An operator of unmanned coffee kiosks needs a barista robot arm that stands on the counter among the drink machines. It takes a paper cup from under a magazine, holds it under a spout and puts the full drink down at the hatch, all day, with no staff present. The stations lie all round the arm at different heights. A spoilt drink must be tipped into a waste chute, cup and all, and other tools that work at any angle may follow. Guests watch, so leads and counter bolts must be out of sight. The arm is splashed with coffee and wiped with a damp cloth, never hosed.

Cups have a rim of 90 to 98 mm and taper to a foot of 65 mm at most. They are set down on stands 50 mm across and 100 mm high. The counter has four M8 bolts and two 6 mm dowels on a 149 mm circle. Tools fit ISO 9409-1-50-4-M6. A separate control box supplies the power.

The maker is a small robot builder. No single tool for a part may cost more than €15,000, and two fitters assemble the arms by hand.

| Target | Value |
|---|---|
| Volume | 300 a year |
| Works cost | €8,000 at most |
| Cup position | 900 mm from the arm's upright axis, 100 to 500 mm above the counter |
| Full cup | 1 kg |
| Payload at the tool face, at full stretch | 5 kg |
| Turn of 200° with no drink held | 2 s at most |
| Repeatability at the tool face | ±0.2 mm |
| Drop of the tool face when power fails | 20 mm at most |
| Mass with all covers | 26 kg at most |
| Counter area covered | 420 x 400 mm at most |
| Supply | 48 V, 200 W in usual service |

## Design

## What the stations ask of the arm

Tipping a cup and using tools at any angle takes six axes. The farthest cup sits 900 mm out and 500 mm up. With the tool reaching 232 mm past the wrist axis and the shoulder 145 mm above the counter, the wrist must get 668 mm out and about 385 mm up, or 771 mm from the shoulder. Links of 490 and 370 mm give 860 mm, so the elbow is still bent by 53° there and a cup never takes the arm near its straight position.

The hardest static case is 5 kg at full stretch.

## Choices that shape the arm

| Choice | Alternative | Why it loses |
|---|---|---|
| Jointed arm | Gantry | Its posts stand outside the 420 x 400 mm area |
| Six axes | Four-axis arm with an upright tool | Cannot tip a cup |
| Fourth axis rolls the forearm at its root | Third parallel joint at the wrist | Moves 1.4 kg out by 370 mm: 5 N m more at a shoulder that has 1 to spare |
| Strain wave gears | Planetary gears | 3 arcmin of play is 0.8 mm at 918 mm |
| Passive fork | Driven gripper | Adds a drive, wiring and cost; the cup's taper holds it without one |
| Two joint sizes, three of each | Six sizes | Six sets of tools for 300 parts each, against the cost aim |

## Six joints from two modules

Each joint is one coaxial stack: output flange, crossed roller bearing, gear, motor, brake, encoders, board. The large module is Ø116 x 140 mm, the small one Ø73 x 91 mm.

At full stretch the links give an estimated 6.0 kg m about the shoulder and the payload 5 x 0.918 = 4.6 kg m. Together that is 104 N m. The large motor gives 1.4 N m x 100 x 0.75 = 105 N m. The small gear, not its motor, limits the small joints to 11 N m.

| Axis | Needed, N m | Lasting / peak, N m |
|---|---|---|
| Base | none to hold, only to accelerate | 105 / 157 |
| Shoulder | 104 | 105 / 157 |
| Elbow | 33 | 105 / 157 |
| Forearm roll | 8 | 11 / 28 |
| Wrist bend | 3.4 | 11 / 28 |
| Tool roll | little, load near its axis | 11 / 28 |

Base and elbow are oversized. That is the price of three equal modules.

The elbow's torque tilts the roll joint's bearing. Its static limit is 10 kN x 22 mm = 220 N m, above the elbow's 157 N m peak.

## Holding the arm when the power fails

A sprung bolt drops between six teeth on a ring on the rotor. The ring slips between friction washers, so a sudden stop cannot break the gear: the highest slip, 2.2 N m, puts 314 N m on it, and it bears 369 for a moment. In the large joint, 150 N x 0.35 x 2 faces x 15.3 mm gives 1.6 N m. The full load puts 104 x 0.7 / 100 = 0.73 N m on the rotor, and the lowest slip expected is 1.1 N m.

One tooth pitch is 60° at the rotor and 0.6° at the joint. Added over shoulder, elbow, roll and wrist, that lets the tool face drop by up to 16 mm before the teeth catch. With 5 kg at full stretch the shoulder's ring then slips by 60° x 0.73 / (1.6 - 0.73) = 50° while it stops the arm. That is 0.5° at the joint, or 8 mm more.

Those 24 mm are over the 20 allowed, so the control box has a 48 V battery that runs the motors for a second after the mains fail. Half of that second stops the arm; in the rest each joint turns the last 0.6° at most, down onto its bolt. No ring slips then, and only the teeth's 16 mm remain.

## Joining housings that nearly touch

At the shoulder and the wrist, one housing's port faces the next housing's end across 8 mm. No axial screw can be reached there. A steel coupling ring on the port takes the next joint's hub, and cone point screws from the side draw the hub onto a ledge. Twenty screws at 1.1 kN keep the shoulder shut up to about 335 N m of tilt. A silicone band covers them.

The elbow turns about the axis of the roll joint's port, so its torque goes straight into ten M3 screws. Their friction holds 10 x 1.7 kN x 0.15 x 32 mm = 82 N m, against 157 needed. Four 4 mm pins on the same 32 mm radius take the torque: 1.2 kN each, or 41 MPa on the casting, which yields at about 80.

## Links, fork and foot

The upper tube is Ø93 with a 3.5 mm wall. At 157 N m its thinnest free section sees about 10 MPa, so stiffness matters more than strength. Under 104 N m it adds less than 0.3 mm of sag at the wrist. Collars are bonded into both tubes.

The fork's ring has an 80 mm bore, under the smallest rim and over the largest foot. Its mouth is 62 mm wide and passes the 50 mm stand. The arm lowers the cup onto the stand, sinks the ring below the cup's foot and backs out.

The foot bolts to the counter. The folded cover slides on from the front afterwards, because its top is slotted and its back wall is open by 180 mm, past the 173 mm foot. Left open, they would show the supply lead and two counter bolts from behind. A folded back piece 212 mm wide closes both once the lead is plugged in. Two M5 screws hold it to the cover, and a notch 20 mm wide lets the lead out.

## Leads inside the joints

Two power wires and a signal cable run through hollow joints with clear bores of 16.1 and 8.1 mm inside the grommets. A thin steel tube that turns with the output keeps them off the fast rotor. Every harness plug fits through its tube, so a lead can be replaced. Ties on the boards and a clip in the foot keep twist off the plugs.

## Materials and processes at 300 arms a year

| Pieces | Material | Process and what it asks |
|---|---|---|
| Housings, 900 of each size | A356 | Gravity die cast round a sand core, then bored. Milling the large one from solid starts with a 5 kg block; a pressure die breaks the tool limit |
| Foot | A356 | Sand cast, turned all over; a pattern suits 300 |
| Caps | PC-ABS | Injection moulded; 2.5 and 2 mm walls, 0.6° draft |
| Link tubes | 6061-T6 | Extruded tube, turned, bored at the ends, keyway broached |
| Collars, discs, plates, gear cases, aluminium flanges | 6061-T6 | Turned from slugs, drilled |
| Rotor shafts, cable tubes, hubs, couplings | 42CrMo4 | Turned; shafts and cable tubes ground |
| Clutch hubs | C45 | Turned, keyed bore milled |
| Heat bars under the large boards | 6061-T6 | Sawn from flat bar, drilled |
| Brake rings, thrust washers | Spring steel 301 | Laser cut |
| Cup fork | 6061-T6 | Milled in two set-ups, anodised |
| Plinth cover and its back piece | DC01 | Laser cut, folded, powder coated |
| Gaskets; bands; tube bushes | Foam; silicone; PTFE | Laser cut; cut from sleeve; turned |
| Drive boards | FR4 | Four-layer boards |

Motors, gear sets, bearings, seals, solenoids, encoder rings and connectors are bought.

## Putting it together and getting back in

The fitters build and test six joints on the bench. Gear and output bearing are meshed there as a unit, in view. The arm then goes up from the foot, joint by joint, with the harness threaded at mid-travel. Taking off a cap exposes the board; brake and encoders come out from the same end without breaking a bond.

## Check against the brief

| Target | Verdict |
|---|---|
| Cup position | Met: 771 mm needed at the far corner, 860 available |
| Full cup | Met: 10 N x 108 mm puts 2.9 MPa on the neck where it thins to 28 x 9 mm, and 6061-T6 bears 240 |
| 5 kg at full stretch | 104 of 105 N m on estimated masses; to be tested. If the links exceed 6.1 kg m, the shoulder needs a stronger motor |
| 200° in 2 s | 1.6 s with 0.5 s ramps to 180°/s; to be tested |
| ±0.2 mm | To be tested |
| Drop, 20 mm | 16 mm when the mains fail, at full stretch with 5 kg: the control box's battery lets the motors set the arm down on its bolts, and 0.6° at 918, 428, 98 and 58 mm gives 9.6 + 4.5 + 1.0 + 0.6 mm. A drop test must confirm it. Missed if the supply lead is torn or the stop button cuts the motors: about 24 mm at the worst tooth position, and about 35 mm if the shoulder's ring slips at only 1.1 N m. Still open: twelve teeth on the large brake rings would make that 13 and 18 mm, if the bolt still catches |
| 26 kg | 23.8 kg estimated; to be weighed |
| 420 x 400 mm | Met: 382 x 351 mm |
| 48 V, 200 W | 48 V met. 200 W missed so far: 4 A x 48 V for the motors and 13.5 W for the brake solenoids make 205.5 W before the controllers. The bolts need a lower holding current, the motors a gentler cycle |
| Counter and tool patterns | Met: four M8 and two 6 mm dowels on 149 mm, four M6 on 50 mm. But the plinth cover needs four more M5 holes in the counter, 354 x 160 mm apart, which the buyer has yet to allow |
| Tipping a cup | The tool turns ±360°, so the drink pours out. Whether the emptied cup, wedged by its taper, drops out too has to be tested; if not, the fork needs an ejector |
| Leads and bolts hidden | Met from the front. From behind, the back piece hides the counter bolts, but the supply lead shows where it leaves the notch. Whether it may go down through the counter under the cover, with the notch left out, is a question to the buyer |
| Splashes | Lip seals at the turning seams, gaskets under the caps; to be tested |
| All day, no staff | Not shown: the life of gears and twisting leads and the motors' heat have to be worked out from the buyer's orders per day |
| 300 a year, two fitters | Hours per arm still to be timed |
| €15,000 a tool | Not costed; shared castings and mouldings serve it. Dies and moulds need quotes |
| €8,000 | Not costed; shared modules, cast housings and the passive fork serve it. The list of pieces has to be priced |

The control box is a separate unit and isn't drawn; its rails and its battery are listed with the wiring.

Trade-offs I accept, save the two marked open:

- Full load, full reach and full acceleration are not available together.
- A full cup must travel slower than the motors allow, or it spills.
- Open: without power, lifting the loaded arm through its brake takes (160 / 0.7 + 104) / 0.86, or about 390 N at the wrist. That could trap someone, so the control box's battery also feeds the brake solenoids, one joint at a time and only while a switch is held. A helper first lifts the weight off the bolt and bears it: 104 / 0.86 = 121 N at the wrist, plus the gear's friction, which has to be measured. With the supply lead torn, the 390 N remain, or 450 at a slip of 2 N m, so each bolt needs a release worked by hand from outside.
- Open: forcing the elbow against a brake at the top of its slip band, 2.2 N m, would tilt the roll bearing with 2.2 x 100 / 0.7 = 314 N m, over its static 220, and the usual 1.6 N m gives 229. The elbow needs a softer clutch spring that slips below 1.5 N m; its load asks for 0.23.
- The elbow disc and its housing are reamed together and stay a numbered pair.
- The collar screws lie close to the tubes and need an angled key.

design.py (build123d, millimetres) builds the pieces and their assembly, and ends with product, the parts list, where each made piece names the folder of its shop programs. Its other words: bodies: what moves as one, the first standing still; joins: how the copies of a body hold; joints: a tree, each at 0 in the pose drawn; holds_by: the pair that keeps a setting, or hand, or load; stops: copies that meet at the end of a range; couples: gears, screws, belts and cables; cables: drawn only; order: each copy with the way it comes from, and how far; show: about six seconds of the product at work; stands: false if it is held, hung or bolted down; mounted: what a wall, door or bench holds; carries: the load of its use; yearly: how many are made in a year; spec: the ratings, loads, sizes and flows of such a product; drives: what moves each axis; tools: tool points with their payload; unit: two parts of one bought reducer or screw; tolerances: datums, sizes and fits that matter, by piece. Part 1 of 3:

FILE: design.py
"""Six-axis barista arm with a cup fork: base, shoulder, elbow, forearm roll, wrist bend and tool roll."""

import math
from collections import defaultdict
from dataclasses import dataclass
from functools import cache

from build123d import *


# ---------------------------------------------------------------- axes and pose
SHOULDER_HEIGHT = 145
ARM_OFFSET = 133  # the upper arm lies this far beside the base axis and the forearm
UPPER_ARM = 490
FOREARM = 370
WRIST_OFFSET = 98
POSE = {"base": 27, "shoulder": 0.5, "elbow": -133.5, "roll": -36, "wrist": -47, "tool": 26}  # from the upright arm
TRAVEL = {"base": 360, "shoulder": 360, "elbow": 240, "roll": 360, "wrist": 360, "tool": 360}  # each way from upright
RATIO = 100
SPEED = 180

# ---------------------------------------------------------------- fits and screws
FIT = 0.02  # off the radius of a spigot or a bonded seat
GEAR_FIT = 0.01  # off the radius of the seats that centre the gear
FLOAT = 0.015  # on the radius of the seat in which the rear ball bearing slides
PLATE_FIT = 0.03  # off the radius of the brake plate, which carries that seat
REGISTER_FIT = 0.04  # off the radius of the wide pilots that go into a housing
PRESS = 0.005  # on the radius of a journal (k5) or a dowel (m6)
SLIP = 0.03  # a dowel is pressed into one piece; its hole in the other is reamed this much over
LEAD = 0.5  # lead-in chamfer
SEAM_GAP = 0.5  # between pieces that turn past each other
SPIGOT = 3  # length of the pilots in the side ports
PITCH = {2: 0.4, 2.5: 0.45, 3: 0.5, 4: 0.7, 5: 0.8, 6: 1, 20: 1.5}
CLEARANCE = {2: 2.4, 2.5: 2.9, 3: 3.4, 4: 4.5, 5: 5.5, 6: 6.6, 8: 9}
COUNTERBORE = {2.5: 5, 3: 6, 4: 8, 5: 9, 6: 10.5}
CAP_HEAD = {2: (3.8, 1.5), 2.5: (4.5, 2), 3: (5.5, 2.5), 4: (7, 3), 5: (8.5, 4), 6: (10, 5)}  # ISO 4762: across, key
BUTTON_HEAD = {3: (5.7, 1.65, 2), 4: (7.6, 2.2, 2.5), 5: (9.5, 2.75, 3)}  # ISO 7380: across, high, key
SET_POINT = {2: (1.5, 0.9), 5: (1.25, 2.5)}  # ISO 4026 and 4027: across the tip, key
CLINCH_NUT = (8.7, 2, 6.4, 0.9)  # M5: across and height of the body and of the shank

# ---------------------------------------------------------------- joint modules
FLANGE = 8  # from a housing's output end to the face of its output flange
BAND, BAND_STRETCH = 1, 0.5  # a seam band fills this step, and is this much smaller in radius than its seat
SET_SCREW, CONE_SEAT, DRAW = 5, 5.6, 0.2  # the seats in a hub lie this far above the cone points of its coupling
DOWEL_SLOT = 1  # a coupling's slots are this much longer than its hub's dowels are thick
GASKET, GASKET_FREE = 1, 1.5  # closed-cell EPDM, squeezed by a third
SEAL, SEAL_BITE, SEAL_LEAN = 3, 0.4, 1.2  # the lip seal at each turning seam: fitted height, how far its lip is bent, and how far it leans out
BUSH, TUBE_SEAL = 3, 2  # lengths of the bush that steadies a cable tube and of the lip seal under it
TUBE_WALL, TUBE_LEAD, TUBE_GLUE = 0.85, (0.25, 0.8), 0.025  # a cable tube's wall, the cone of 17 degrees that opens its seal, and its glue line
SPRING_BITE = 0.15  # wave springs and sprung lips stand this far into each face; free heights are in the list of pieces
UNIT_SCREW, CASE_FLANGE = 3, 4.5  # two screws hold a gear unit together; the small case's flange carries its circular spline
BOARD = 1.6
HOUSING_DRAFT = 1
CAP_DRAFT = 0.6
BOSS_DRAFT = 1.5
LIGHT_PIPE = 2.5
LAMP_EAR, EAR_BESIDE, EAR_UNDER = 5, 1, 1.5  # width of the ears that hold the small board's lamps under their pipes, and their room in the housing
BUTTON, BUTTON_HOLE, BUTTON_WALL, BUTTON_BODY = 7, 6, 1.3, 9  # the brake release button in each cap
MARK, MARK_PITCH = (8, 0.8, 0.3), 2.5  # three zero ticks on each side of a turning seam: length, width, depth
BRAKE_TEETH, BOLT_CLEAR = 6, 1  # the drawn-back bolt clears the teeth by this much
LINING = 0.5
ENCODER_T, ENCODER_HUB = 1.5, 3.2
PILLAR_THREAD = 6
SOLENOID_ANGLE = 90
LEAD_SLOT, LEAD_SLOT_ANGLE = (14, 8), 210  # the motor's leads pass the brake plate here, with their plug on
HEAT_BAR, HEAT_BAR_AT, HEAT_BAR_SCREWS, GAP_PAD = (40, 7.94, 14.29), (3, -33), 30, 1  # under the large bridge
# Mated length, width and height. Each plug of the harness passes its cable tube whole
HEAVY_PLUG, LIGHT_PLUG, SIGNAL_PLUG = (18, 13, 7), (14, 6.8, 4.2), (8, 7, 3.5)
MOTOR_PLUG, BRAKE_PLUG, RELEASE_PLUG, TOOL_PLUG = (12, 11, 5), (8, 6, 4.5), (8, 4.5, 3.5), (7, 6, 3)
# Only plugs that lie outside the rotor's circle have pins through the board (count, pitch, hole); the others lie on pads (count, pitch, length, width)
PLUG_PINS = {HEAVY_PLUG: (2, 7, 2.7), MOTOR_PLUG: (3, 3.5, 1.6), BRAKE_PLUG: (2, 2, 0.8)}
PLUG_PADS = {LIGHT_PLUG: (2, 3, 4.5, 2.2), SIGNAL_PLUG: (4, 1.25, 1.7, 0.6), RELEASE_PLUG: (2, 1.25, 1.7, 0.6), TOOL_PLUG: (4, 1, 1.5, 0.6)}
PLUG_SETBACK = 3  # of the lighter plugs behind the power plug beside them
TIE, TIE_T, TIE_HEAD = 2.5, 1, (4.7, 3.6, 5)  # the cable tie at each end of a lead, which takes twist and pull off its plugs
ANCHOR_W, ANCHOR_H, ANCHOR_T, ANCHOR_FOOT = 4, 1.5, 0.4, 2  # the soldered bridge that each tie passes under
PLATE_NOTCH, PLATE_NOTCH_W, PLATE_NOTCH_R = 43, 36, 4  # opens the large port's window to 12 mm for the plugs


class Large:
    """Axes 1 to 3. Origin where the axis meets that of the side port; +z to the cap, +x to the port."""

    name = "Large"
    r, end, port, port_r, blend = 58, -58, 67, 57, 8
    seam, seam_angle = 48, 20  # the slanted face under the cap
    top, cap_wall, cap_edge, cap_flat, cap_bevel = 74, 2.5, 3, 35, 38
    pipes = [(30, 24), (35, 24), (34, -31)]
    button, button_recess = (41, -25), 11
    screw, port_circle, port_screws, port_dowel = 4, 50.5, 12, 15
    flange_r, rim_circle, rim_screws = 56, 52, 12
    # All that follows lies inside
    port_bore, gear_room, sleeve, cap_room = 44, 51, 55, 54
    cap_corner, bevel_corner, boss_root = 1.5, 3, 1.25  # radii inside the cap
    dowel, dowel_in, dowel_out = 4, 4.5, 3.5
    hub_r, radial_angles, radial_length = 40, [a + side for a in range(15, 360, 30) if a % 180 != 15 for side in (-5, 5)], 16
    # Crossed roller bearing and strain wave set, size 25
    gear_size, roller_r, roller, bearing_r, bearing_bore, bearing_w, pilot_r = 25, 29, 5, 42.5, 10, 17, 14
    out_screw, out_circle, out_screws, out_length = 5, 21, 8, 10
    pitch_r, cup, boss_r, boss_t, boss_circle, boss_screw, boss_screws, boss_length = 31.75, 22, 20, 5, 15, 6, 8, 12
    spline_r, spline_w, spline_seat, spline_circle, spline_screws = 42.5, 10, 4, 37.5, 12
    gear_circle, gear_screws, gear_length, gear_sink, gear_turn, unit_length, spline_gap = spline_circle, spline_screws, 50, 7, 0, 40, 0
    case_r, case_lip, o_ring, cord, seal, seal_land = 46.5, 3, 66, 1.5, (47, 52), 49.5
    wave_screw, wave_circle, wave_screws, wave_length, wave_web = 2.5, 12.6, 4, 10, 6
    # Motor, shaft and its bearings
    web_top, stator_r, stack, winding, rim, gap_r, magnet_bore, overhang = 2, 42.5, 13, 5.5, 2.2, 31.5, 25.5, 2
    journal, ball_inner, ball_outer, ball_w, lip = 15, 17, 21, 7, 19
    shaft_bore, bush_seat, neck, flat, tube_d = 10.25, 10.7, 12.5, 11.8, 19
    seat, rear_bearing, preload, plate_top, plate_circle, plate_turn, plate_length = 28, 26, 1, 35.5, 48.5, 40, 10
    # Brake, encoders and board
    brake_t, brake_root, brake_tip, clip_t, clip_groove, clip_lug = 1.52, 23, 27, 1.2, 11.95, 4.4
    clutch, clutch_t, clutch_turns, clutch_r, thrust_t, clutch_floor = 4, 0.5, 4, 18, 0.91, 2
    solenoid, solenoid_at, solenoid_screw, bolt, stroke = (20, 12, 10), 29, 3, (4, 6), 4
    output_ring, output_track, motor_ring = 22.2, 18.4, (24, 28)
    pillar, pillar_screw, pillar_flats, upper_pillar = 15, 3, 5.5, 8
    pillars = [(23, 42), (-37, 30), (-37, -30), (23, -42)]
    board_r, board_flat, board_hole = 52, 38, 12
    port_tie, motor_plug, brake_plug, release_plug = (40.5, 0, 60), (-6, -43, 180), (-38, 14, 60), (31, 11, 270)  # x, y, and the way its wires leave
    axis_angle, tie_at, plug_room, arch = 90, 20, 9, 9  # plug_room: free behind a power plug, to mate it
    harness_plug, wire, lane, lead_r, lead, pipe_length = HEAVY_PLUG, 2.7, 2.8, 38.5, 2, 20
    rated, peak = 105, 157  # 1.4 N m x 100 x 0.75 and the drive's limit of 20 A; the gear bears 140 on average and 204 repeatedly


class Small:
    """Axes 4 to 6, in the same frame. Above the port's axis the housing is D-shaped."""

    name = "Small"
    r, end, port, port_r, blend, flat_end = 36.5, -40, 50, 36, 5, 44
    seam, seam_angle = 23, 19
    top, cap_wall, cap_edge = 43, 2, 2
    pipes = [(27, 24), (31, 24), (29, -29)]
    button, button_recess, dimple, screw_pad = (35, -18), 8, (-17, 0), 12
    corner_screws, corner_pad = [(38, 30), (38, -30)], 10.5
    screw, port_circle, port_screws, port_dowel = 3, 32, 10, 54
    flange_r, rim_circle, rim_screws = 35, 32, 12
    # All that follows lies inside
    port_bore, gear_room, sleeve, cap_room, bay = 27.5, 31.5, 35, 33, (40, 44)
    cap_corner, boss_root = 1, 0.8
    dowel, dowel_in, dowel_out = 3, 3.5, 2.5
    hub_r, radial_angles, radial_length = 25, [a for a in range(18, 360, 36) if a % 180 != 54], 10
    # Strain wave set, size 14. Its crossed roller bearing fills the housing: at the forearm's root it takes the elbow's torque as a
    # tilting moment, 145 N m at the peak against a static rating of 10 kN x 22 mm = 220
    gear_size, roller_r, roller, bearing_r, bearing_bore, bearing_w, pilot_r = 14, 22, 4, gear_room, 5.8, 10, 8
    out_screw, out_circle, out_screws, out_length = 3, 12, 8, 10
    pitch_r, cup, boss_r, boss_t, boss_circle, boss_screw, boss_screws, boss_length = 17.8, 18.5, 11.5, 3, 8.5, 3, 8, 8
    spline_r, spline_w, spline_seat, spline_circle, spline_screws = 25, 6, 2.5, 22, 6
    gear_circle, gear_screws, gear_length, gear_sink, gear_turn, unit_length, spline_gap = 28, 12, 35, 3.2, 15, 12, 0.1
    case_r, o_ring, cord, seal, seal_land = 31.45, 37, 1, (31.75, 34.5), 34.2
    wave_screw, wave_circle, wave_screws, wave_length, wave_web = 2, 8, 4, 8, 4
    # Motor, shaft and its bearings
    web_top, stator_r, stack, winding, rim, gap_r, magnet_bore, overhang = 2, 25, 8, 4, 1.6, 17.5, 13, 1
    journal, ball_inner, ball_outer, ball_w, lip = 10, 11.3, 13.5, 4, 12.2
    shaft_bore, bush_seat, neck, flat, tube_d = 6, 6.4, 8, 7.5, 11
    seat, rear_bearing, preload, plate_top, plate_circle, plate_turn, plate_length = 11.5, 16.7, 0.8, 22.5, 29, 0, 12
    # Brake, encoders and board
    brake_t, brake_root, brake_tip, clip_t, clip_groove, clip_lug = 1.21, 15.5, 18.5, 1, 7.6, 3.7
    clutch, clutch_t, clutch_turns, clutch_r, thrust_t, clutch_floor = 1.2, 0.2, 3, 11.3, 0.61, 1.5
    solenoid, solenoid_at, solenoid_screw, bolt, stroke = (12, 10, 7), 20, 2, (3, 5), 3
    output_ring, output_track, motor_ring = 14.5, 11.2, (16, 19)
    pillar, pillar_screw, pillar_flats = 10, 2.5, 5
    pillars = [(-29.5, 0), (14.5, 25), (14.5, -25)]
    board_r, board_flat, board_hole = 32.5, 27, 8
    port_tie, motor_plug, brake_plug, release_plug, tool_plug = (31, 0, 0), (-5, -25.5, 180), (-22, 13, 60), (25, -10, 0), (26, 13.2, 0)
    axis_angle, tie_at, plug_room, arch = 120, 10, 6, 3.7
    harness_plug, wire, lane, lead_r, lead, pipe_length = LIGHT_PLUG, 1.7, 2, 25, 1.4, 6
    rated, peak = 11, 28  # the gear's largest average and repeated peak; the motor gives 0.25 N m x 100 x 0.75


for s in (Large, Small):  # levels along the axis
    s.face = s.end - FLANGE
    s.bearing_low = s.end + 1
    s.cup_low = s.bearing_low + s.bearing_w
    s.spline_low = s.cup_low + s.cup
    s.web_low = s.spline_low + s.spline_w
    s.floor = s.web_low - s.spline_seat
    s.shaft_low = s.spline_low + s.wave_web
    s.front_bearing = s.web_top - s.ball_w
    s.stack_low = s.web_top + 1 + s.winding
    s.magnet_low, s.magnet_high = s.stack_low - s.overhang, s.stack_low + s.stack + s.overhang
    s.winding_top = s.stack_low + s.stack + s.winding
    s.winding_r = (s.stator_r - s.rim + s.gap_r + 1.3) / 2
    s.neck_low = s.rear_bearing + s.ball_w + 0.8
    s.thrust_low = s.neck_low + s.clutch
    s.brake_low = s.thrust_low + s.thrust_t + LINING
    s.clutch_top = s.brake_low + s.brake_t + LINING
    s.clip_low = s.clutch_top + s.clutch_floor
    s.hub_step = s.clip_low + s.clutch_floor
    s.board_low = s.plate_top + s.pillar
    s.encoder_top = s.board_low - 1.4
    s.shaft_high = s.encoder_top - ENCODER_T - 0.3
    s.tube_low, s.tube_high = s.face + 1, s.encoder_top + ENCODER_HUB
    s.tube_bore, s.tube_seat = s.tube_d - 2 * TUBE_WALL, s.tube_d + 2 * TUBE_GLUE
    s.hub_dowels, s.ledge_bore, s.ledge = s.hub_r - 6, s.hub_r - 11, s.dowel_out + 2
    s.slot_w, s.slot_depth = s.dowel + 2 * FIT, s.dowel_out + 0.3
    s.ear = s.solenoid[1] / 2 + s.solenoid_screw + 0.5
    s.bundle, s.tie_high = 3 * s.lane, ANCHOR_H + s.lane / 2
    s.bridge = s.bundle + 2 * (TIE_T + 2 * ANCHOR_T)

# ---------------------------------------------------------------- links; collars stand on z = 0, their port's face
UPPER_TUBE_R, UPPER_TUBE_BORE, UPPER_SEAT = 46.5, 43, 44
UPPER_COLLAR_RIM, UPPER_COLLAR, UPPER_CONE_R = 5.5, 26, 50
FOREARM_TUBE_R, FOREARM_TUBE_BORE, FOREARM_SEAT = 30.15, 27, 27.5
WRIST_COLLAR_RIM, WRIST_COLLAR, WRIST_CONE_R = 4.5, 46, 32
ROLL_RING_END, ROLL_COLLAR_END = -59, -74  # in the roll joint's frame
BOND, COLLAR_WALL = 20, 3.5  # spigots bonded into the tubes
BOND_GAP, BOND_LAND = 0.15, 3  # the epoxy lies between two lands that centre the spigot
KEY, KEY_LENGTH, KEY_OUT, KEY_ANGLE = 3, 6, 1.2, 90  # a pin in each spigot runs in the tube's keyway
SHEAR_PIN, SHEAR_LENGTH, SHEAR_IN, SHEAR_ANGLES = 4, 24, 7.5, (18, 162, 198, 342)  # take the elbow's torque into a small port
DISC_BOSS, DISC_FLOOR, DISC_ROOM, DISC_BORE = 2, 8, 45, 20
DISC_TOP = ARM_OFFSET - Small.port + Large.end - SEAM_GAP
DISC_SEAT = ARM_OFFSET - Small.port + Large.face
UPPER_TUBE = UPPER_ARM - 2 * (Large.port + UPPER_COLLAR)
FOREARM_TUBE = FOREARM - Small.port - WRIST_COLLAR + ROLL_COLLAR_END
SOCKET, SOCKET_AT, SOCKET_FLAT, SOCKET_HOLE, SOCKET_SCREWS = (26, 36, 7), 26, 28.5, 14, 28

# ---------------------------------------------------------------- tool, in the tool joint's frame
TOOL_FACE, ADAPTER_R, ADAPTER, FORK_DISC, DISC_CIRCLE = -58, 36, 9, 8, 31
ISO_CIRCLE, ISO_RECESS, ISO_DEPTH, ISO_DOWEL = 25, 15.75, 7, 6  # ISO 9409-1-50-4-M6
ISO_TURN = 22.5  # keeps that pattern clear of the fork disc's threads
NECK_W, NECK_T, NECK, FORK_DROP, FORK_SLOPE, FORK_BEND = 28, 12, 38, 30, 70, 7
RING_AT, RING_BORE, RING_R, RING_T, RING_TIPS, RING_FLARE = 157, 40, 45, 9, 25, 30
FORK_SCREWS, FORK_DOWELS, FORK_DOWEL_RISE = 10.5, 22, 2  # apart; the dowels lie off the middle, so the fork fits one way
FORK_PILOT, FORK_PILOT_R = 2.5, 12.5  # of the fork disc in the adapter
FORK_SINK = 4.5  # the seats of the fork's screws lie above the ends of its dowel holes

# ---------------------------------------------------------------- foot and plinth
FOOT_R, FOOT_T, FOOT_CIRCLE, FOOT_BODY_R, FOOT_ROOM, FOOT_DECK, FOOT_NECK, FOOT_BORE = 86.5, 10, 74.5, 61.5, 56.5, 70, 75, 30
CONNECTOR_HEIGHT, CONNECTOR_SEAT, CONNECTOR_FLATS = 34, 60, 24
CLIP_D, CLIP_W, CLIP_T, CLIP_SCREW, CLIP_END, CLIP_AT = 5, 10, 1.2, 10.5, 15.5, -36  # the P-clip under the deck
PLINTH_W, PLINTH_FRONT_W, PLINTH_FRONT, PLINTH_BACK, PLINTH_H, PLINTH_SLOT = 382, 166, 196, 150, 79, 124
PLINTH_OPENING, PLINTH_FOOT, PLINTH_BOLTS = 180, 20, 160  # gap in the back wall; turned-in feet and the pitch of their bolts
BACK_W, BACK_SCREWS, BACK_SCREW_HEIGHT, BACK_NOTCH = 212, 196, 40, 20  # the back piece, the pitch and height of its screws, and its notch for the supply lead
SHEET, SHEET_BEND, CORNER_GAP = 1.9, 2, 0.2
EDGE_BREAK = 0.25  # brushed onto the cover's cut edges; drawn where a hand meets them

UP = (Align.CENTER, Align.CENTER, Align.MIN)
DOWN = (Align.CENTER, Align.CENTER, Align.MAX)
FLIP = Rot(X=180)


# ================================================================ sketches and hole patterns
def tan(angle):
    return math.tan(math.radians(angle))


def polar(r, angle):
    return r * math.cos(math.radians(angle)), r * math.sin(math.radians(angle))


def chamfered(corners):
    """The points of an outline; a corner (r, z, c) is broken by a chamfer c."""
    points = []
    for before, corner, after in zip(corners[-1:] + corners[:-1], corners, corners[1:] + corners[:1]):
        if len(corner) == 2:
            points.append(corner)
            continue
        for other in (before, after):
            share = corner[2] / math.dist(corner[:2], other[:2])
            points.append((corner[0] + (other[0] - corner[0]) * share, corner[1] + (other[1] - corner[1]) * share))
    return points


def half_section(corners):
    """The sketch that a round piece is revolved from."""
    with BuildSketch(Plane.XZ) as section:
        with BuildLine():
            Polyline(*chamfered(corners), close=True)
        make_face()
    return section.sketch


def ring_outline(inner, outer, low, high):
    return [(inner, low), (outer, low), (outer, high), (inner, high)]


@dataclass
class Holes:
    """Like holes. Each place lies in a mouth, with its z out of the metal."""

    name: str
    places: list
    d: float
    depth: float
    kind: str = "drill"  # or "tap", "ream"
    through: bool = False
    sink: tuple = None  # counterbore: diameter, depth
    flute: float = 0  # how far the counterbore runs on above the mouth
    cone: float = 0  # diameter of a countersink of 90 degrees

    @property
    def pilot(self):
        return {"drill": self.d, "tap": self.d - PITCH.get(self.d, 0), "ream": round(self.d - 0.2, 1)}[self.kind]

    @property
    def pilot_depth(self):
        return self.depth if self.through else self.depth + {"drill": 0, "tap": 2 * PITCH.get(self.d, 0), "ream": 0.6}[self.kind]

    @property
    def seats(self):
        """Where the screws' heads bear."""
        return [place * Pos(Z=-self.sink[1] if self.sink else 0) for place in self.places]


def around(r, z, count, start=0, down=False):
    return [Pos(*polar(r, start + 360 * k / count), z) * (FLIP if down else Pos()) for k in range(count)]


def radial(r, z, angles):
    return [Rot(Z=angle) * Pos(r, 0, z) * Rot(Y=90) for angle in angles]


def screw_holes(name, places, size, depth, sunk=0, flute=0):
    return Holes(name, places, CLEARANCE[size], depth, through=True, sink=(COUNTERBORE[size], sunk) if sunk else None, flute=flute)


def named(*patterns):
    return {holes.name: holes for holes in patterns}


def drill(patterns):
    """Cuts hole patterns into the piece that is being built."""
    for holes in patterns.values():
        with Locations(*holes.places):
            Cylinder(holes.d / 2, holes.depth, align=DOWN, mode=Mode.SUBTRACT)
            if holes.pilot_depth > holes.depth:
                Cylinder(holes.pilot / 2, holes.pilot_depth, align=DOWN, mode=Mode.SUBTRACT)
        if holes.sink:
            with Locations(*holes.seats):
                Cylinder(holes.sink[0] / 2, holes.sink[1] + holes.flute, align=UP, mode=Mode.SUBTRACT)
        if holes.cone:
            with Locations(*holes.places):
                Cone(holes.d / 2, holes.cone / 2, (holes.cone - holes.d) / 2, align=DOWN, mode=Mode.SUBTRACT)


def drill_points(holes):
    """The cones that a jig's drill leaves under reamed blind holes."""
    with Locations(*holes.places), Locations((0, 0, -holes.pilot_depth)):
        Cone(0, holes.pilot / 2, 0.3 * holes.pilot, align=DOWN, mode=Mode.SUBTRACT)


def zero_ticks():
    with BuildSketch() as ticks:
        with GridLocations(0, MARK_PITCH, 1, 3):
            SlotOverall(2 * MARK[0], MARK[1])
    return ticks.sketch


def engrave(marks):
    """Cuts zero ticks into the piece that is being built. Each mark lies on a seam, with its x across it."""
    for mark in marks:
        extrude(mark * zero_ticks(), amount=MARK[2], both=True, mode=Mode.SUBTRACT)


def port_face(s):
    return Plane.YZ.offset(s.port).location


def seam_plane(s):
    across, up = polar(1, s.seam_angle)
    return Plane((0, 0, s.seam), x_dir=(across, 0, up), z_dir=(-up, 0, across))


def seam_height(s, x):
    return s.seam + x * tan(s.seam_angle)


# ================================================================ housings
@cache
def housing_skin(s, stock=0):
    """The tee from outside; stock moves its three machined faces outward."""
    with BuildPart() as skin:
        Cylinder(s.r, 4 * s.r, rotation=(0, 0, 180))
        with BuildSketch(Plane.YZ):
            with Locations(Rot(Z=90)):
                Circle(s.port_r)
            if s is Small:
                Rectangle(2 * s.port_r, 2 * s.r, align=(Align.CENTER, Align.MIN))
        extrude(amount=2 * s.r)
        middles = [(edge, edge @ 0.4) for edge in skin.edges()]
        fillet([edge for edge, p in middles if abs(math.hypot(p.X, p.Y) - s.r) < 0.01 and p.X > 1 and abs(p.Z) < 2 * s.r - 1], s.blend)
        if s is Small:  # the last of the port is round
            with BuildPart(mode=Mode.SUBTRACT):
                lean = s.r * tan(HOUSING_DRAFT)
                with BuildSketch():
                    Polygon((s.flat_end + lean, 0), (s.flat_end - lean, -2 * s.r), (3 * s.r, -2 * s.r), (3 * s.r, 2 * s.r), (s.flat_end - lean, 2 * s.r), align=None)
                extrude(amount=3 * s.r)
                with BuildSketch(Plane.YZ):
                    with Locations(Rot(Z=90)):
                        Circle(s.port_r)
                extrude(amount=3 * s.r, mode=Mode.SUBTRACT)
        split(bisect_by=Plane.XY.offset(s.end - stock), keep=Keep.TOP)
        split(bisect_by=Plane.YZ.offset(s.port + stock), keep=Keep.BOTTOM)
        split(bisect_by=seam_plane(s).offset(stock), keep=Keep.BOTTOM)
    return skin.part


def housing_bore(s):
    """Seal seat, gear room, spline seat, O-ring step, bearing seat, stator seat and the register of the brake plate"""
    step_r, step_z, winding_room = s.o_ring / 2 + s.cord, s.web_low + 0.8 * s.cord, s.stator_r - s.rim + 0.7
    seal, ball, stator = s.bearing_low + SEAL, s.ball_outer + GEAR_FIT, s.stator_r + FIT
    return [(0, s.end), (s.seal[1] + 0.3, s.end), (s.seal[1], s.end + 0.3), (s.seal[1], seal), (s.gear_room, seal, 0.3), (s.gear_room, s.floor), (s.spline_r, s.floor, LEAD),
            (s.spline_r, s.web_low + s.spline_gap), (step_r, s.web_low + s.spline_gap), (step_r, step_z), (s.lip, step_z), (s.lip, s.front_bearing), (ball, s.front_bearing), (ball, s.web_top, 0.3), (winding_room, s.web_top),
            (winding_room, s.stack_low), (stator, s.stack_low), (stator, s.seat, LEAD), (s.cap_room, s.seat), (s.cap_room, s.top), (0, s.top)]


@cache
def port_room(s, stock=0):
    """The cored hollow behind the side port, through which the harness reaches the board"""
    with BuildPart() as room:
        with BuildSketch(Plane.YZ.offset(s.port + stock)):
            Circle(s.port_bore - 1.5)
        extrude(amount=0.6 * s.sleeve - s.port - stock)
        Cylinder(s.sleeve, 4 * s.r, rotation=(0, 0, 180), mode=Mode.SUBTRACT)
        if s is Large:  # window above the brake plate
            with BuildSketch(Plane.YZ.offset(s.port)):
                Circle(s.port_bore - 1.5)
                split(bisect_by=Plane.XZ.offset(-s.seat - 2), keep=Keep.BOTTOM)
            extrude(amount=0.6 * s.sleeve - s.port)
        else:  # bay in the D
            with BuildSketch(Plane.XY.offset(s.seat + 3)):
                RectangleRounded(*s.bay, 5, align=(Align.MIN, Align.CENTER))
            extrude(amount=s.top + stock)
            floor, reach = s.board_low - EAR_UNDER, LAMP_EAR / 2 + EAR_BESIDE
            with BuildSketch(Plane.XY.offset(floor)):  # a step on each side of it for the board's ears
                for x, y in s.pipes:
                    with Locations((x / 2, y / 2)):
                        RectangleRounded(x + 2 * reach, abs(y) + 2 * reach, reach)
            extrude(amount=s.top + stock - floor)
    return room.part


def gear_places(s, z, down=False):
    """The screws of the output bearing; the small ones pass between those of the brake plate."""
    return around(s.gear_circle, z, s.gear_screws, s.gear_turn, down)


def unit_places(s, z, down=False):
    return around(s.gear_circle, z, 2, s.gear_turn + 180 / s.gear_screws, down)


def shear_places():
    return [Pos(*polar(Small.port_circle, angle)) for angle in SHEAR_ANGLES]


def housing_holes(s):
    port = port_face(s)
    holes = named(
        Holes("plate", around(s.plate_circle, s.seat, 3, s.plate_turn), s.screw, 2 * s.screw + 0.5, "tap"),
        Holes("port", [port * p for p in around(s.port_circle, 0, s.port_screws)], s.screw, s.screw + 4.2, "tap"),
        Holes("port dowel", [port * p for p in around(s.port_circle, 0, 1, s.port_dowel)], s.dowel, s.dowel_in, "ream"))
    if s is Large:
        holes |= named(Holes("gear", gear_places(s, s.web_low, down=True), s.screw, s.web_top - s.web_low, "tap", through=True))
    else:
        holes |= named(
            Holes("gear", gear_places(s, s.floor, down=True), s.screw, 8, "tap"),
            Holes("shear pins", [port * p for p in shear_places()], SHEAR_PIN, SHEAR_IN, "ream"),
            Holes("cap", [Pos(x, y, seam_height(s, x) + 0.5) for x, y in s.corner_screws], s.pillar_screw, 8, "tap"))
    return holes


def housing_marks(s):
    """At the output end, and on the port for a joint that is coupled to it. All housings of a size get all of them"""
    side = -1 if s is Large else 1
    return [*radial(s.r, s.end, [90, 270] if s is Large else [270]), Plane((s.port, side * s.port_r, 0), x_dir=(1, 0, 0), z_dir=(0, side, 0)).location]


def make_housing(s):
    with BuildPart() as housing:
        add(housing_skin(s))
        revolve(half_section(housing_bore(s)).rotate(Axis.Z, 180), Axis.Z, mode=Mode.SUBTRACT)
        add(port_room(s), mode=Mode.SUBTRACT)
        with Locations(port_face(s)):
            Cylinder(s.port_bore, SPIGOT + 1, align=DOWN, mode=Mode.SUBTRACT)
            Cone(s.port_bore, s.port_bore + LEAD, LEAD, align=DOWN, mode=Mode.SUBTRACT)
        drill(housing_holes(s))
        if s is Small:
            pins = housing_holes(s)["shear pins"]
            with Locations(*pins.places):  # the jig's reamer runs down to the drill's cone
                Cylinder(pins.d / 2, pins.pilot_depth, align=DOWN, mode=Mode.SUBTRACT)
            drill_points(pins)
        engrave(housing_marks(s))
    return housing.part


def make_large_housing():
    return make_housing(Large)


def make_small_housing():
    return make_housing(Small)


# ================================================================ caps and gaskets
def cap_plan(s, inset, low):
    with BuildSketch(Plane.XY.offset(low)) as plan:
        if s is Large:
            Circle(s.r - inset)
        else:
            with BuildLine():
                r, x = s.r - inset, s.flat_end - inset
                Polyline((0, -r), (x, -r), (x, r), (0, r))
                ThreePointArc((0, r), (-r, 0), (0, -r))
            make_face()
    return plan.sketch


@cache
def cap_body(s, inset=0):
    """The cap as a solid, before its rim is cut; inset by its wall, the room in it."""
    low = seam_height(s, -s.r) - 1
    with BuildPart() as body:
        extrude(cap_plan(s, inset, low), s.top - inset - low, dir=(0, 0, 1), taper=CAP_DRAFT)
        if s is Large:  # a bevel on each side
            up, out = polar(1, s.cap_bevel)
            for side in (1, -1):
                split(bisect_by=Plane((0, side * s.cap_flat, s.top), z_dir=(0, side * out, up)).offset(-inset), keep=Keep.BOTTOM)
            if inset:
                fillet(body.edges().filter_by(Axis.X), s.bevel_corner)
        crown = [edge for edge in body.edges() if edge.bounding_box().min.Z > low + 1]
        fillet([edge for edge in crown if s is Small or edge.geom_type != GeomType.LINE], s.cap_corner if inset else s.cap_edge)
    return body.part


def cap_screw_seats(s):
    """x, y, the level on which the head bears, and the level on which the boss stands (None: on the slanted face)."""
    if s is Large:
        foot = s.board_low + BOARD + s.upper_pillar
        return [(x, y, foot + s.cap_wall, foot) for x, y in s.pillars]
    return [(*s.pillars[0], s.board_low + BOARD + 3.5, s.board_low + BOARD)] + [(x, y, s.top - 3, None) for x, y in s.corner_screws]


@cache
def cap_room(s):
    """The hollow of the cap, between its screw bosses."""
    with BuildPart() as room:
        add(cap_body(s, s.cap_wall))
        for x, y, _, foot in cap_screw_seats(s):
            if foot:
                with BuildSketch(Plane.XY.offset(foot)):
                    with Locations((x, y)):
                        if s is Large:
                            Circle(COUNTERBORE[s.pillar_screw] / 2 + 1.6)
                        else:  # joined to the wall
                            with Locations((-4, 0)):
                                SlotCenterToCenter(8, COUNTERBORE[s.pillar_screw] + 3)
                extrude(amount=s.top - foot, taper=-BOSS_DRAFT, mode=Mode.SUBTRACT)
            else:
                with BuildSketch(Plane.XY.offset(s.seam)):
                    with Locations((s.flat_end, math.copysign(s.r, y))):
                        RectangleRounded(2 * s.corner_pad, 2 * s.corner_pad, 4)
                extrude(amount=s.top - s.seam, taper=-BOSS_DRAFT, mode=Mode.SUBTRACT)
            fillet(room.edges(Select.NEW), s.boss_root)
    return room.part


def button_place(s):
    return Pos(*s.button, s.top - s.cap_wall + BUTTON_WALL)


@cache
def cap_openings(s):
    """Screw wells, holes for the light pipes, the button's recess and hole, and the small cap's dimple and sunk pad."""
    with BuildPart() as openings:
        for x, y, seat, foot in cap_screw_seats(s):
            well, high = COUNTERBORE[s.pillar_screw] / 2, s.top + 1 - seat
            with Locations((x, y, seat)):
                Cone(well, well + high * tan(BOSS_DRAFT), high, align=UP)
                Cylinder(CLEARANCE[s.pillar_screw] / 2, seat - (foot or seam_height(s, x) - 1), align=DOWN)
        with Locations(*[(x, y, s.top - s.cap_wall) for x, y in s.pipes]):
            Cylinder(LIGHT_PIPE / 2, s.cap_wall + 1, align=UP)
        with Locations(button_place(s)):
            Cylinder(BUTTON_HOLE / 2, BUTTON_WALL, align=DOWN)
        with BuildSketch(button_place(s)):
            Circle(s.button_recess / 2)
            if s is Small:  # open toward the flat end
                Rectangle(s.flat_end - s.button[0] + 1, s.button_recess, align=(Align.MIN, Align.CENTER))
        extrude(amount=s.cap_wall, taper=-20)
        if s is Small:
            with Locations((*s.dimple, s.top - 0.6)):
                Cone(1.9, 3.5, 1.6, align=UP)
                Cone(0.9, 0.6, 0.5, align=UP, mode=Mode.SUBTRACT)
            with BuildSketch(Plane.XY.offset(s.top - 0.3)), Locations(s.pillars[0]):
                Circle(s.screw_pad / 2)
                Rectangle(s.screw_pad, s.screw_pad, align=(Align.MAX, Align.CENTER))
            extrude(amount=1, taper=-20)
    return openings.part


def make_cap(s):
    with BuildPart() as cap:
        add(cap_body(s))
        add(cap_room(s), mode=Mode.SUBTRACT)
        split(bisect_by=seam_plane(s).offset(GASKET), keep=Keep.TOP)
        if s is Small:  # stops pass through the gasket, so that the corner screws clamp solid
            with Locations(*[(x, y, seam_height(s, x) - 1.5) for x, y in s.corner_screws]):
                Cone(2.5, 2.7, 4, align=UP)
            split(bisect_by=seam_plane(s), keep=Keep.TOP)
        add(cap_openings(s), mode=Mode.SUBTRACT)
    return cap.part


def make_large_cap():
    return make_cap(Large)


def make_small_cap():
    return make_cap(Small)


def make_gasket(s):
    """Lies flat in the plane of the seam."""
    stretch = 1 / polar(1, s.seam_angle)[0]
    with BuildPart() as gasket:
        with BuildSketch():
            for inset, mode in ((0.2 if s is Large else 0.4, Mode.ADD), (3.4, Mode.SUBTRACT)):
                Ellipse((s.r - inset) * stretch, s.r - inset, mode=mode)
                if s is Small:
                    Rectangle((s.flat_end - inset) * stretch, 2 * (s.r - inset), align=(Align.MIN, Align.CENTER), mode=mode)
            if s is Small:
                with Locations(*[(x * stretch, y) for x, y in s.corner_screws]):
                    RectangleRounded(s.corner_pad, s.corner_pad, 2)
                    Circle(3.2, mode=Mode.SUBTRACT)
        extrude(amount=GASKET_FREE)
    return gasket.part


def make_large_gasket():
    return make_gasket(Large)


def make_small_gasket():
    return make_gasket(Small)


def make_band(s):
    """Stretched over a coupling ring and its screws."""
    with BuildPart() as band:
        revolve(half_section(ring_outline(s.r - BAND - BAND_STRETCH, s.r, 0, FLANGE - SEAM_GAP)), Axis.Z)
    return band.part


def make_shoulder_band():
    return make_band(Large)


def make_wrist_band():
    return make_band(Small)


# ================================================================ inside a joint
def gear_case_outline(s):
    bore = s.pitch_r + 1.25
    if s is Small:
        room, under = s.spline_r + 0.2, s.spline_low - CASE_FLANGE
        return [(room, s.cup_low, 0.2), (s.case_r, s.cup_low, 0.2), (s.case_r, s.floor, LEAD), (s.spline_r, s.floor, LEAD),
                (s.spline_r, s.spline_low), (bore, s.spline_low), (bore, under, 0.3), (room, under)]
    lip, high = s.cup_low - s.case_lip, s.spline_low + s.case_lip
    return [(bore, s.cup_low), (s.bearing_r, s.cup_low), (s.bearing_r, lip, LEAD), (s.case_r, lip, 0.3),
            (s.case_r, high, 0.3), (s.spline_r, high, LEAD), (s.spline_r, s.spline_low), (bore, s.spline_low)]


def gear_case_holes(s):
    if s is Large:
        return named(screw_holes("gear", gear_places(s, s.spline_low), s.screw, s.cup), screw_holes("unit", unit_places(s, s.spline_low), UNIT_SCREW, s.cup))
    return named(
        screw_holes("gear", gear_places(s, s.floor), s.screw, s.floor - s.cup_low),
        screw_holes("spline", around(s.spline_circle, s.spline_low - CASE_FLANGE, s.spline_screws, down=True), s.screw, CASE_FLANGE),
        Holes("unit", unit_places(s, s.cup_low, down=True), UNIT_SCREW, 8, "tap"))


def make_gear_case(s):
    """Joins output bearing and circular spline to a unit, in which the flexspline is meshed while it is round, and holds the grease.
    The large unit stands on its spline, the small one on this case."""
    with BuildPart() as case:
        revolve(half_section(gear_case_outline(s)), Axis.Z)
        drill(gear_case_holes(s))
    return case.part


def make_large_gear_case():
    return make_gear_case(Large)


def make_small_gear_case():
    return make_gear_case(Small)


def rotor_shaft_outline(s, stock=0):
    """stock: what is left on the two journals for grinding."""
    journal, shoulder, drum, neck, collar_low = s.journal + (stock or PRESS), s.ball_inner - 0.2, s.magnet_bore - FIT, s.neck - FIT, s.magnet_low - 2
    seat = s.shaft_high - BUSH - TUBE_SEAL
    return [(s.shaft_bore, s.shaft_low), (journal, s.shaft_low, 0.3), (journal, s.web_top), (shoulder, s.web_top), (shoulder, collar_low),
            (s.magnet_bore + 1, collar_low), (s.magnet_bore + 1, s.magnet_low), (drum, s.magnet_low), (drum, s.magnet_high, LEAD), (shoulder, s.magnet_high),
            (shoulder, s.rear_bearing), (journal, s.rear_bearing), (journal, s.neck_low, 0.3), (neck, s.neck_low), (neck, s.shaft_high, 0.3),
            (s.bush_seat, s.shaft_high, 0.3), (s.bush_seat, seat), (s.shaft_bore, seat)]


def neck_section(s, play=0):
    """The two flats that key the clutch to the rotor shaft."""
    with BuildSketch() as section:
        Circle(s.neck + play)
        Rectangle(2 * (s.flat + play), 3 * s.neck, mode=Mode.INTERSECT)
    return section.sketch


def clip_groove(s):
    """Floor radius, lower and upper flank (DIN 471)."""
    return s.clip_groove, s.clip_low - 0.1, s.clip_low + s.clip_t


def rotor_shaft_holes(s):
    return named(Holes("wave generator", around(s.wave_circle, s.shaft_low, s.wave_screws, down=True), s.wave_screw, 5, "tap"))


def make_rotor_shaft(s):
    floor, low, high = clip_groove(s)
    with BuildPart() as shaft:
        revolve(half_section(rotor_shaft_outline(s)), Axis.Z)
        revolve(half_section(ring_outline(floor, s.journal, low, high)), Axis.Z, mode=Mode.SUBTRACT)
        with Locations((0, 0, s.neck_low)), PolarLocations(s.flat - FIT, 2):
            Box(s.neck, 2 * s.neck, s.shaft_high - s.neck_low, align=(Align.MIN, Align.CENTER, Align.MIN), mode=Mode.SUBTRACT)
        drill(rotor_shaft_holes(s))
    return shaft.part


def make_large_rotor_shaft():
    return make_rotor_shaft(Large)


def make_small_rotor_shaft():
    return make_rotor_shaft(Small)


def tube_bush_outline(s):
    inner, outer, low = s.tube_d / 2 + 4 * FIT, s.bush_seat + 2 * FIT, s.shaft_high - BUSH
    return [(inner, low, 0.2), (outer, low, 0.2), (outer, s.shaft_high), (inner, s.shaft_high)]


def make_tube_bush(s):
    """Pressed into the rotor shaft and trapped by the output encoder ring; it centres the cable tube and holds the tube seal in."""
    with BuildPart() as bush:
        revolve(half_section(tube_bush_outline(s)), Axis.Z)
    return bush.part


def make_large_tube_bush():
    return make_tube_bush(Large)


def make_small_tube_bush():
    return make_tube_bush(Small)


def cable_tube_outline(s, stock=0):
    """stock: what is left on the outside for grinding."""
    (drop, cone), r, bore = TUBE_LEAD, s.tube_d / 2, s.tube_bore / 2
    return [(bore, s.tube_low), (r + stock, s.tube_low, 0.3 + stock), (r + stock, s.tube_high - cone * (1 + stock / drop)), (r - drop, s.tube_high), (bore, s.tube_high)]


def make_cable_tube(s):
    """Turns with the output: it shields the harness, carries the output encoder and is the tube seal's journal. Ground to h6, Ra 0.2."""
    with BuildPart() as tube:
        revolve(half_section(cable_tube_outline(s)), Axis.Z)
    return tube.part


def make_large_cable_tube():
    return make_cable_tube(Large)


def make_small_cable_tube():
    return make_cable_tube(Small)


def brake_plate_outline(s):
    floor, rim, ball = s.rear_bearing + s.ball_w + s.preload, s.cap_room - PLATE_FIT, s.ball_outer + FLOAT
    _, wall, boss, _ = winding_pocket(s)
    under = [(ball, s.seat, 0.3)] if s is Large else [(ball, boss, 0.3), (wall, boss), (wall, s.seat, 0.3)]
    return [(s.lip, floor), (ball, floor), *under, (rim, s.seat, 0.3), (rim, s.plate_top, 0.3), (s.lip, s.plate_top)]


def winding_pocket(s):
    """The small plate reaches down on both sides of the windings: inner and outer radius, mouth and ceiling."""
    return s.gap_r, s.stator_r + 0.25, s.magnet_high + 1, s.winding_top + 0.7


def lead_slot(s):
    """On the brake plate, with x outward."""
    return Rot(Z=LEAD_SLOT_ANGLE) * Pos(s.lead_r, 0, s.plate_top)


def solenoid_place(s):
    """Its nose on the brake plate, with x outward."""
    return Rot(Z=SOLENOID_ANGLE) * Pos(s.solenoid_at, 0, s.plate_top)


def solenoid_ears(s):
    return [Pos(0.65 * s.solenoid[0], side * s.ear) for side in (1, -1)]


def brake_plate_holes(s):
    thick, thin = s.plate_top - s.seat, s is Large
    holes = named(
        screw_holes("plate", around(s.plate_circle, s.plate_top, 3, s.plate_turn), s.screw, thick, s.screw + 0.3),
        Holes("pillars", [Pos(x, y, s.plate_top) for x, y in s.pillars], s.pillar_screw, thick if thin else 7, "tap", through=thin),
        Holes("solenoid", [solenoid_place(s) * ear for ear in solenoid_ears(s)], s.solenoid_screw, thick if thin else 5.5, "tap", through=thin))
    if s is Large:
        holes |= named(Holes("heat bar", [Pos(*HEAT_BAR_AT) * p for p in around(HEAT_BAR_SCREWS / 2, s.plate_top, 2)], 3, thick, "tap", through=True))
    return holes


def plate_notch():
    with BuildSketch(Plane.XY.offset(Large.plate_top)) as notch, Locations((PLATE_NOTCH, 0)):
        RectangleRounded(Large.cap_room - PLATE_NOTCH + 1, PLATE_NOTCH_W, PLATE_NOTCH_R, align=(Align.MIN, Align.CENTER))
    return notch.sketch


def make_brake_plate(s):
    with BuildPart() as plate:
        revolve(half_section(brake_plate_outline(s)), Axis.Z)
        if s is Small:
            revolve(half_section(ring_outline(*winding_pocket(s))), Axis.Z, mode=Mode.SUBTRACT)
        else:
            extrude(plate_notch(), amount=s.seat - s.plate_top, mode=Mode.SUBTRACT)
        with BuildSketch(lead_slot(s)):
            SlotOverall(*LEAD_SLOT, rotation=90)
        extrude(amount=s.seat - s.plate_top, mode=Mode.SUBTRACT)
        drill(brake_plate_holes(s))
    return plate.part


def make_large_brake_plate():
    return make_brake_plate(Large)


def make_small_brake_plate():
    return make_brake_plate(Small)


def make_brake_ring(s):
    """The solenoid's bolt catches its teeth. Between two linings of friction 0.35 it slips at 1.6 N m (small: 0.17). With friction from 0.3 to 0.4,
    0.35 on the stack's height, 10% on the spring and 0.3 of wear that is 1.1 to 2.2 (0.11 to 0.24). The full load puts 0.73 (0.05) on the rotor,
    through a gear that passes 70% backward; the highest slip puts 314 (34) N m on it, and it bears 369 (54) for a moment.
    Each joint is slip-tested before its board goes on, and passes between 1.35 and 2 (0.14 and 0.21)."""
    with BuildPart() as ring:
        with BuildSketch() as star:
            with PolarLocations(0, BRAKE_TEETH):
                Rectangle(s.brake_tip, s.bolt[0] + 1, align=(Align.MIN, Align.CENTER))
            Circle(s.brake_root)
            fillet(star.vertices(), 0.6)
            Circle(s.neck + 0.15, mode=Mode.SUBTRACT)
        extrude(amount=s.brake_t)
    return ring.part


def make_large_brake_ring():
    return make_brake_ring(Large)


def make_small_brake_ring():
    return make_brake_ring(Small)


def make_thrust_washer(s):
    """Keyed to the shaft, so that the clutch spring under it is never rubbed."""
    with BuildPart() as washer:
        with BuildSketch():
            Circle(s.clutch_r)
            add(neck_section(s, 0.1), mode=Mode.SUBTRACT)
        extrude(amount=s.thrust_t)
    return washer.part


def make_large_thrust_washer():
    return make_thrust_washer(Large)


def make_small_thrust_washer():
    return make_thrust_washer(Small)


def clutch_hub_outline(s):
    bore, clip_room, wall = s.flat - 0.5, s.neck + s.clip_lug + 0.6, s.output_ring + 0.5
    seat, rim, ledge = s.motor_ring[0] - FIT, s.motor_ring[1], s.encoder_top - ENCODER_T
    return [(bore, s.clutch_top), (s.brake_root, s.clutch_top, 0.3), (s.brake_root, s.hub_step), (rim, s.hub_step), (rim, ledge), (seat, ledge), (seat, s.encoder_top, 0.2),
            (wall, s.encoder_top), (wall, s.shaft_high), (clip_room, s.shaft_high, 0.3), (clip_room, s.clip_low), (bore, s.clip_low)]


def make_clutch_hub(s):
    """Keyed to the shaft under the circlip, it is the clutch's upper face. It carries the motor's encoder ring, and its wall screens the output's."""
    with BuildPart() as hub:
        revolve(half_section(clutch_hub_outline(s)), Axis.Z)
        extrude(Pos(Z=s.clutch_top) * neck_section(s), amount=s.clutch_floor, mode=Mode.SUBTRACT)
    return hub.part


def make_large_clutch_hub():
    return make_clutch_hub(Large)


def make_small_clutch_hub():
    return make_clutch_hub(Small)


def heat_bar_holes():
    return named(screw_holes("plate", around(HEAT_BAR_SCREWS / 2, HEAT_BAR[2], 2), 3, HEAT_BAR[2], 6.5))


def make_heat_bar():
    """Leads the large bridge's 5 W from a gap pad under the board into the brake plate and the housing."""
    with BuildPart() as bar:
        Box(*HEAT_BAR, align=UP)
        drill(heat_bar_holes())
    return bar.part


def on_board(x, y, angle):
    return Pos(x, y) * Rot(Z=angle)


def toward_axis(s, r):
    """On the harness's way from its plugs to the cable tube."""
    return on_board(*polar(r, s.axis_angle), s.axis_angle + 180)


def tie_places(s):
    """Where the harness is tied to the board, with x away from its plugs."""
    return {"axis": toward_axis(s, s.tie_at), "port": on_board(*s.port_tie)}

def board_plugs(s):
    """Each connector's piece, size and mouth, and whether it hangs under the board. A socket that has no lead carries a blank plug."""
    plugs, power = {}, s.harness_plug
    for name, tie in tie_places(s).items():
        mouth = tie * Pos(-ANCHOR_W / 2 - s.plug_room, -s.lane / 2)
        plugs[f"{name} power"] = (f"{s.name} harness plug", power, mouth, False)
        plugs[f"{name} signal"] = ("Signal plug", SIGNAL_PLUG, mouth * Pos(-PLUG_SETBACK, (power[1] + SIGNAL_PLUG[1] + 1) / 2), False)
        if s is Large and name == "axis":  # the only socket of this board that a thin lead fits
            plugs["fused power"] = ("Small harness plug", LIGHT_PLUG, mouth * Pos(-PLUG_SETBACK, -(power[1] + LIGHT_PLUG[1] + 1) / 2), False)
    plugs["motor"] = ("Motor plug", MOTOR_PLUG, on_board(*s.motor_plug), True)
    plugs["brake"] = ("Brake plug", BRAKE_PLUG, on_board(*s.brake_plug), True)
    plugs["release"] = ("Release plug", RELEASE_PLUG, on_board(*s.release_plug), False)
    if s is Small:
        plugs["tool"] = ("Tool plug", TOOL_PLUG, on_board(*s.tool_plug), False)
    return plugs


def plug_pins(size, mouth):
    """Where a connector's pins pass the board, and their holes."""
    count, pitch, hole = PLUG_PINS.get(size, (0, 0, 0))
    return [((mouth * Pos(-size[0] / 2, pitch * (k - (count - 1) / 2))).position, hole) for k in range(count)]


def board_outline(s):
    """A tongue past the flat carries the tie of the port's lead. Two ears carry the small board's lamps."""
    with BuildSketch() as outline:
        Circle(s.board_r)
        split(bisect_by=Plane.YZ.offset(s.board_flat), keep=Keep.BOTTOM)
        with Locations(tie_places(s)["port"] * Pos(X=ANCHOR_W / 2 + 0.7)):
            Rectangle(s.board_flat, s.bridge + 2 * ANCHOR_FOOT + 2.4, align=(Align.MAX, Align.CENTER))
        fillet(outline.vertices().filter_by(lambda v: v.X > s.board_flat - 1), 1)
        if s is Small:
            for x, y in s.pipes:
                SlotCenterPoint((x / 2, y), (x, y), LAMP_EAR)
            fillet(outline.vertices().filter_by(lambda v: 0 < v.X < s.board_flat - 1), 1)
    return outline.sketch


def make_drive_board(s):
    with BuildPart() as board:
        with BuildSketch():
            add(board_outline(s))
            Circle(s.board_hole, mode=Mode.SUBTRACT)
            with Locations(*s.pillars):
                Circle(s.pillar_screw / 2 + 0.1, mode=Mode.SUBTRACT)
            for _, size, mouth, _ in board_plugs(s).values():
                for spot, hole in plug_pins(size, mouth):
                    with Locations(spot):
                        Circle(hole / 2, mode=Mode.SUBTRACT)
        extrude(amount=BOARD)
    return board.part


def make_large_drive_board():
    return make_drive_board(Large)


def make_small_drive_board():
    return make_drive_board(Small)


# ================================================================ output flanges and couplings
def output_back(s, r):
    """From the rim of radius r inward: the land on which the seam seal runs and the output bearing is bolted, and the cable tube's seat and shoulder"""
    back, pilot = s.end - SEAM_GAP, s.pilot_r - FIT
    rim = [(r, back, 0.3), (s.seal_land, back)] if r > s.seal_land else [(r, back + 0.2), (s.seal_land, back + 0.2, 0.2)]
    return [*rim, (s.seal_land, s.bearing_low, 0.2), (pilot, s.bearing_low), (pilot, s.bearing_low + 2, LEAD), (s.tube_seat / 2, s.bearing_low + 2, 0.3),
            (s.tube_seat / 2, s.tube_low), (s.tube_bore / 2, s.tube_low), (s.tube_bore / 2, s.face, 0.2)]


def output_outline(s, r):
    return [(r, s.face, LEAD), *output_back(s, r)]


def flange_outline(s):
    return output_outline(s, s.flange_r - REGISTER_FIT)


def hub_outline(s):
    return output_outline(s, s.hub_r - FIT)


def output_holes(s, mouth=None):
    mouth = mouth or s.face
    return named(
        screw_holes("output", around(s.out_circle, mouth, s.out_screws, down=True), s.out_screw, s.bearing_low - mouth, s.face + s.out_screw + 0.4 - mouth),
        Holes("output dowel", around(s.out_circle, s.bearing_low, 1, 180 / s.out_screws), s.dowel + SLIP, s.dowel_out + 0.3, "ream"))


def flange_holes(s):
    through = s.rim_circle > s.seal_land
    return output_holes(s) | named(
        Holes("rim", around(s.rim_circle, s.face, s.rim_screws, down=True), s.screw, FLANGE - SEAM_GAP if through else 2 * s.screw, "tap", through=through),
        Holes("rim dowel", around(s.rim_circle, s.face, 1, 180 / s.rim_screws, down=True), s.dowel, s.dowel_in, "ream"))


def rim_holes(s, seat, mouth, sunk=0, flute=0):
    """In a piece that is screwed to the rim of an output flange, whose face lies at z = seat."""
    return named(
        screw_holes("rim", around(s.rim_circle, mouth, s.rim_screws, down=True), s.screw, seat - mouth, sunk, flute),
        Holes("rim dowel", around(s.rim_circle, seat, 1, 180 / s.rim_screws), s.dowel + SLIP, s.dowel_out + 0.3, "ream"))


def port_holes(s, mouth, sunk=0, flute=0):
    """In a piece that is screwed to a side port, whose face lies at z = 0."""
    return named(
        screw_holes("port", around(s.port_circle, mouth, s.port_screws), s.screw, mouth, sunk, flute),
        Holes("port dowel", around(s.port_circle, 0, 1, s.port_dowel, down=True), s.dowel + SLIP, s.dowel_out + 0.2, "ream"))


def port_spigot(s, bore):
    return [(bore, -SPIGOT, LEAD), (s.port_bore - REGISTER_FIT, -SPIGOT, LEAD), (s.port_bore - REGISTER_FIT, 0)]


def make_flange(s):
    with BuildPart() as flange:
        revolve(half_section(flange_outline(s)), Axis.Z)
        drill(flange_holes(s))
    return flange.part


def make_large_flange():
    return make_flange(Large)


def make_roll_flange():
    return make_flange(Small)


def hub_holes(s):
    return output_holes(s) | named(
        Holes("cone seats", radial(s.hub_r, s.face + (FLANGE - SEAM_GAP) / 2 + DRAW, s.radial_angles), 2, 3, cone=CONE_SEAT),
        Holes("hub dowels", around(s.hub_dowels, s.face, 2, down=True), s.dowel, s.dowel_in, "ream"))


def make_hub(s):
    with BuildPart() as hub:
        revolve(half_section(hub_outline(s)), Axis.Z)
        drill(hub_holes(s))
    return hub.part


def make_shoulder_hub():
    return make_hub(Large)


def make_wrist_hub():
    return make_hub(Small)


def coupling_outline(s):
    high, ledge_r = FLANGE - SEAM_GAP, s.hub_r - 1
    return [(s.ledge_bore, -s.ledge, LEAD), (ledge_r, -s.ledge, LEAD), (ledge_r, -SPIGOT), *port_spigot(s, ledge_r)[1:], (s.r - BAND, 0), (s.r - BAND, high),
            (s.hub_r, high, LEAD), (s.hub_r, 0), (s.ledge_bore, 0, LEAD)]


def coupling_holes(s):
    high = FLANGE - SEAM_GAP
    return port_holes(s, high, s.screw + 0.3) | named(
        Holes("radial", radial(s.r - BAND, high / 2, s.radial_angles), SET_SCREW, s.r - BAND - s.hub_r + 0.3, "tap", through=True))


def dowel_slots(s, stock=0):
    """The hub's rim centres it, so its dowels stand in radial slots and their distance is free. stock: what is left for the finish pass"""
    with BuildSketch() as slots, PolarLocations(s.hub_dowels, 2):
        SlotCenterToCenter(DOWEL_SLOT, s.slot_w - 2 * stock)
    return slots.sketch


def make_coupling(s):
    """Joins a side port to the next joint's hub. Two dowels clock it, and cone point screws bear on the lower flanks of its seats and draw it
    onto the ledge with 1.1 kN each. That is 1050 MPa on a flank, and the tempered steel stays elastic up to 1260. The shoulder's twenty let it open
    at 335 N m of tilt and the wrist's eight at 72, so both hold their joint's peak with half of the draw"""
    with BuildPart() as ring:
        revolve(half_section(coupling_outline(s)), Axis.Z)
        drill(coupling_holes(s))
        extrude(dowel_slots(s), amount=-s.slot_depth, mode=Mode.SUBTRACT)
    return ring.part


def make_shoulder_coupling():
    return make_coupling(Large)


def make_wrist_coupling():
    return make_coupling(Small)


# ================================================================ links
def elbow_disc_outline():
    return [*port_spigot(Small, DISC_BORE), (Small.port_r, 0), (Small.port_r, DISC_BOSS), (Large.r, DISC_BOSS, 1), (Large.r, DISC_TOP, 0.3),
            (Large.flange_r, DISC_TOP, LEAD), (Large.flange_r, DISC_SEAT), (DISC_ROOM, DISC_SEAT), (DISC_ROOM, DISC_FLOOR), (DISC_BORE, DISC_FLOOR, LEAD)]


def elbow_disc_holes():
    """The holes of the shear pins are drilled and reamed from the recess, through the disc and on into its housing.
    The rim has no screws where the roll joint's flange would stand in the driver's way"""
    holes = port_holes(Small, DISC_FLOOR) | rim_holes(Large, DISC_SEAT, DISC_BOSS, 5)
    holes["rim"].places = [p for p in holes["rim"].places if not (abs(p.position.X) < Small.r and Small.face < p.position.Y < 0)]
    return holes | named(Holes("shear pins", [p * Pos(Z=DISC_FLOOR) for p in shear_places()], SHEAR_PIN, DISC_FLOOR, "ream", through=True))


def elbow_disc_marks():
    return radial(Large.r, DISC_TOP, [0])


def make_elbow_disc():
    with BuildPart() as disc:
        revolve(half_section(elbow_disc_outline()), Axis.Z)
        drill(elbow_disc_holes())
        engrave(elbow_disc_marks())
    return disc.part


def bonded_spigot(seat, root, way):
    """From the shoulder to the bore: a land at the root, and a step down to the length that takes the epoxy."""
    land, step, tip = seat - FIT, root + way * BOND_LAND, root + way * BOND
    return [(land, root), (land, step), (land - BOND_GAP, step + way * LEAD), (land - BOND_GAP, tip, LEAD), (seat - COLLAR_WALL, tip, LEAD)]


def key_holes(seat, z):
    return named(Holes("key", radial(seat, z, [KEY_ANGLE]), KEY, KEY_LENGTH - KEY_OUT, "ream", through=True))


def collar_outline(s, rim, length, cone_r, tube_r, seat):
    return [*port_spigot(s, seat - COLLAR_WALL), (s.r, 0, 0.3), (s.r, rim, LEAD), (cone_r, rim), (tube_r, length, 0.3), *bonded_spigot(seat, length, 1)]


def upper_collar_outline():
    return collar_outline(Large, UPPER_COLLAR_RIM, UPPER_COLLAR, UPPER_CONE_R, UPPER_TUBE_R, UPPER_SEAT)


def upper_collar_holes():
    return port_holes(Large, UPPER_COLLAR_RIM, 2.3, UPPER_COLLAR - UPPER_COLLAR_RIM) | key_holes(UPPER_SEAT, UPPER_COLLAR + BOND / 2)


def make_upper_collar():
    with BuildPart() as collar:
        revolve(half_section(upper_collar_outline()), Axis.Z)
        drill(upper_collar_holes())
    return collar.part
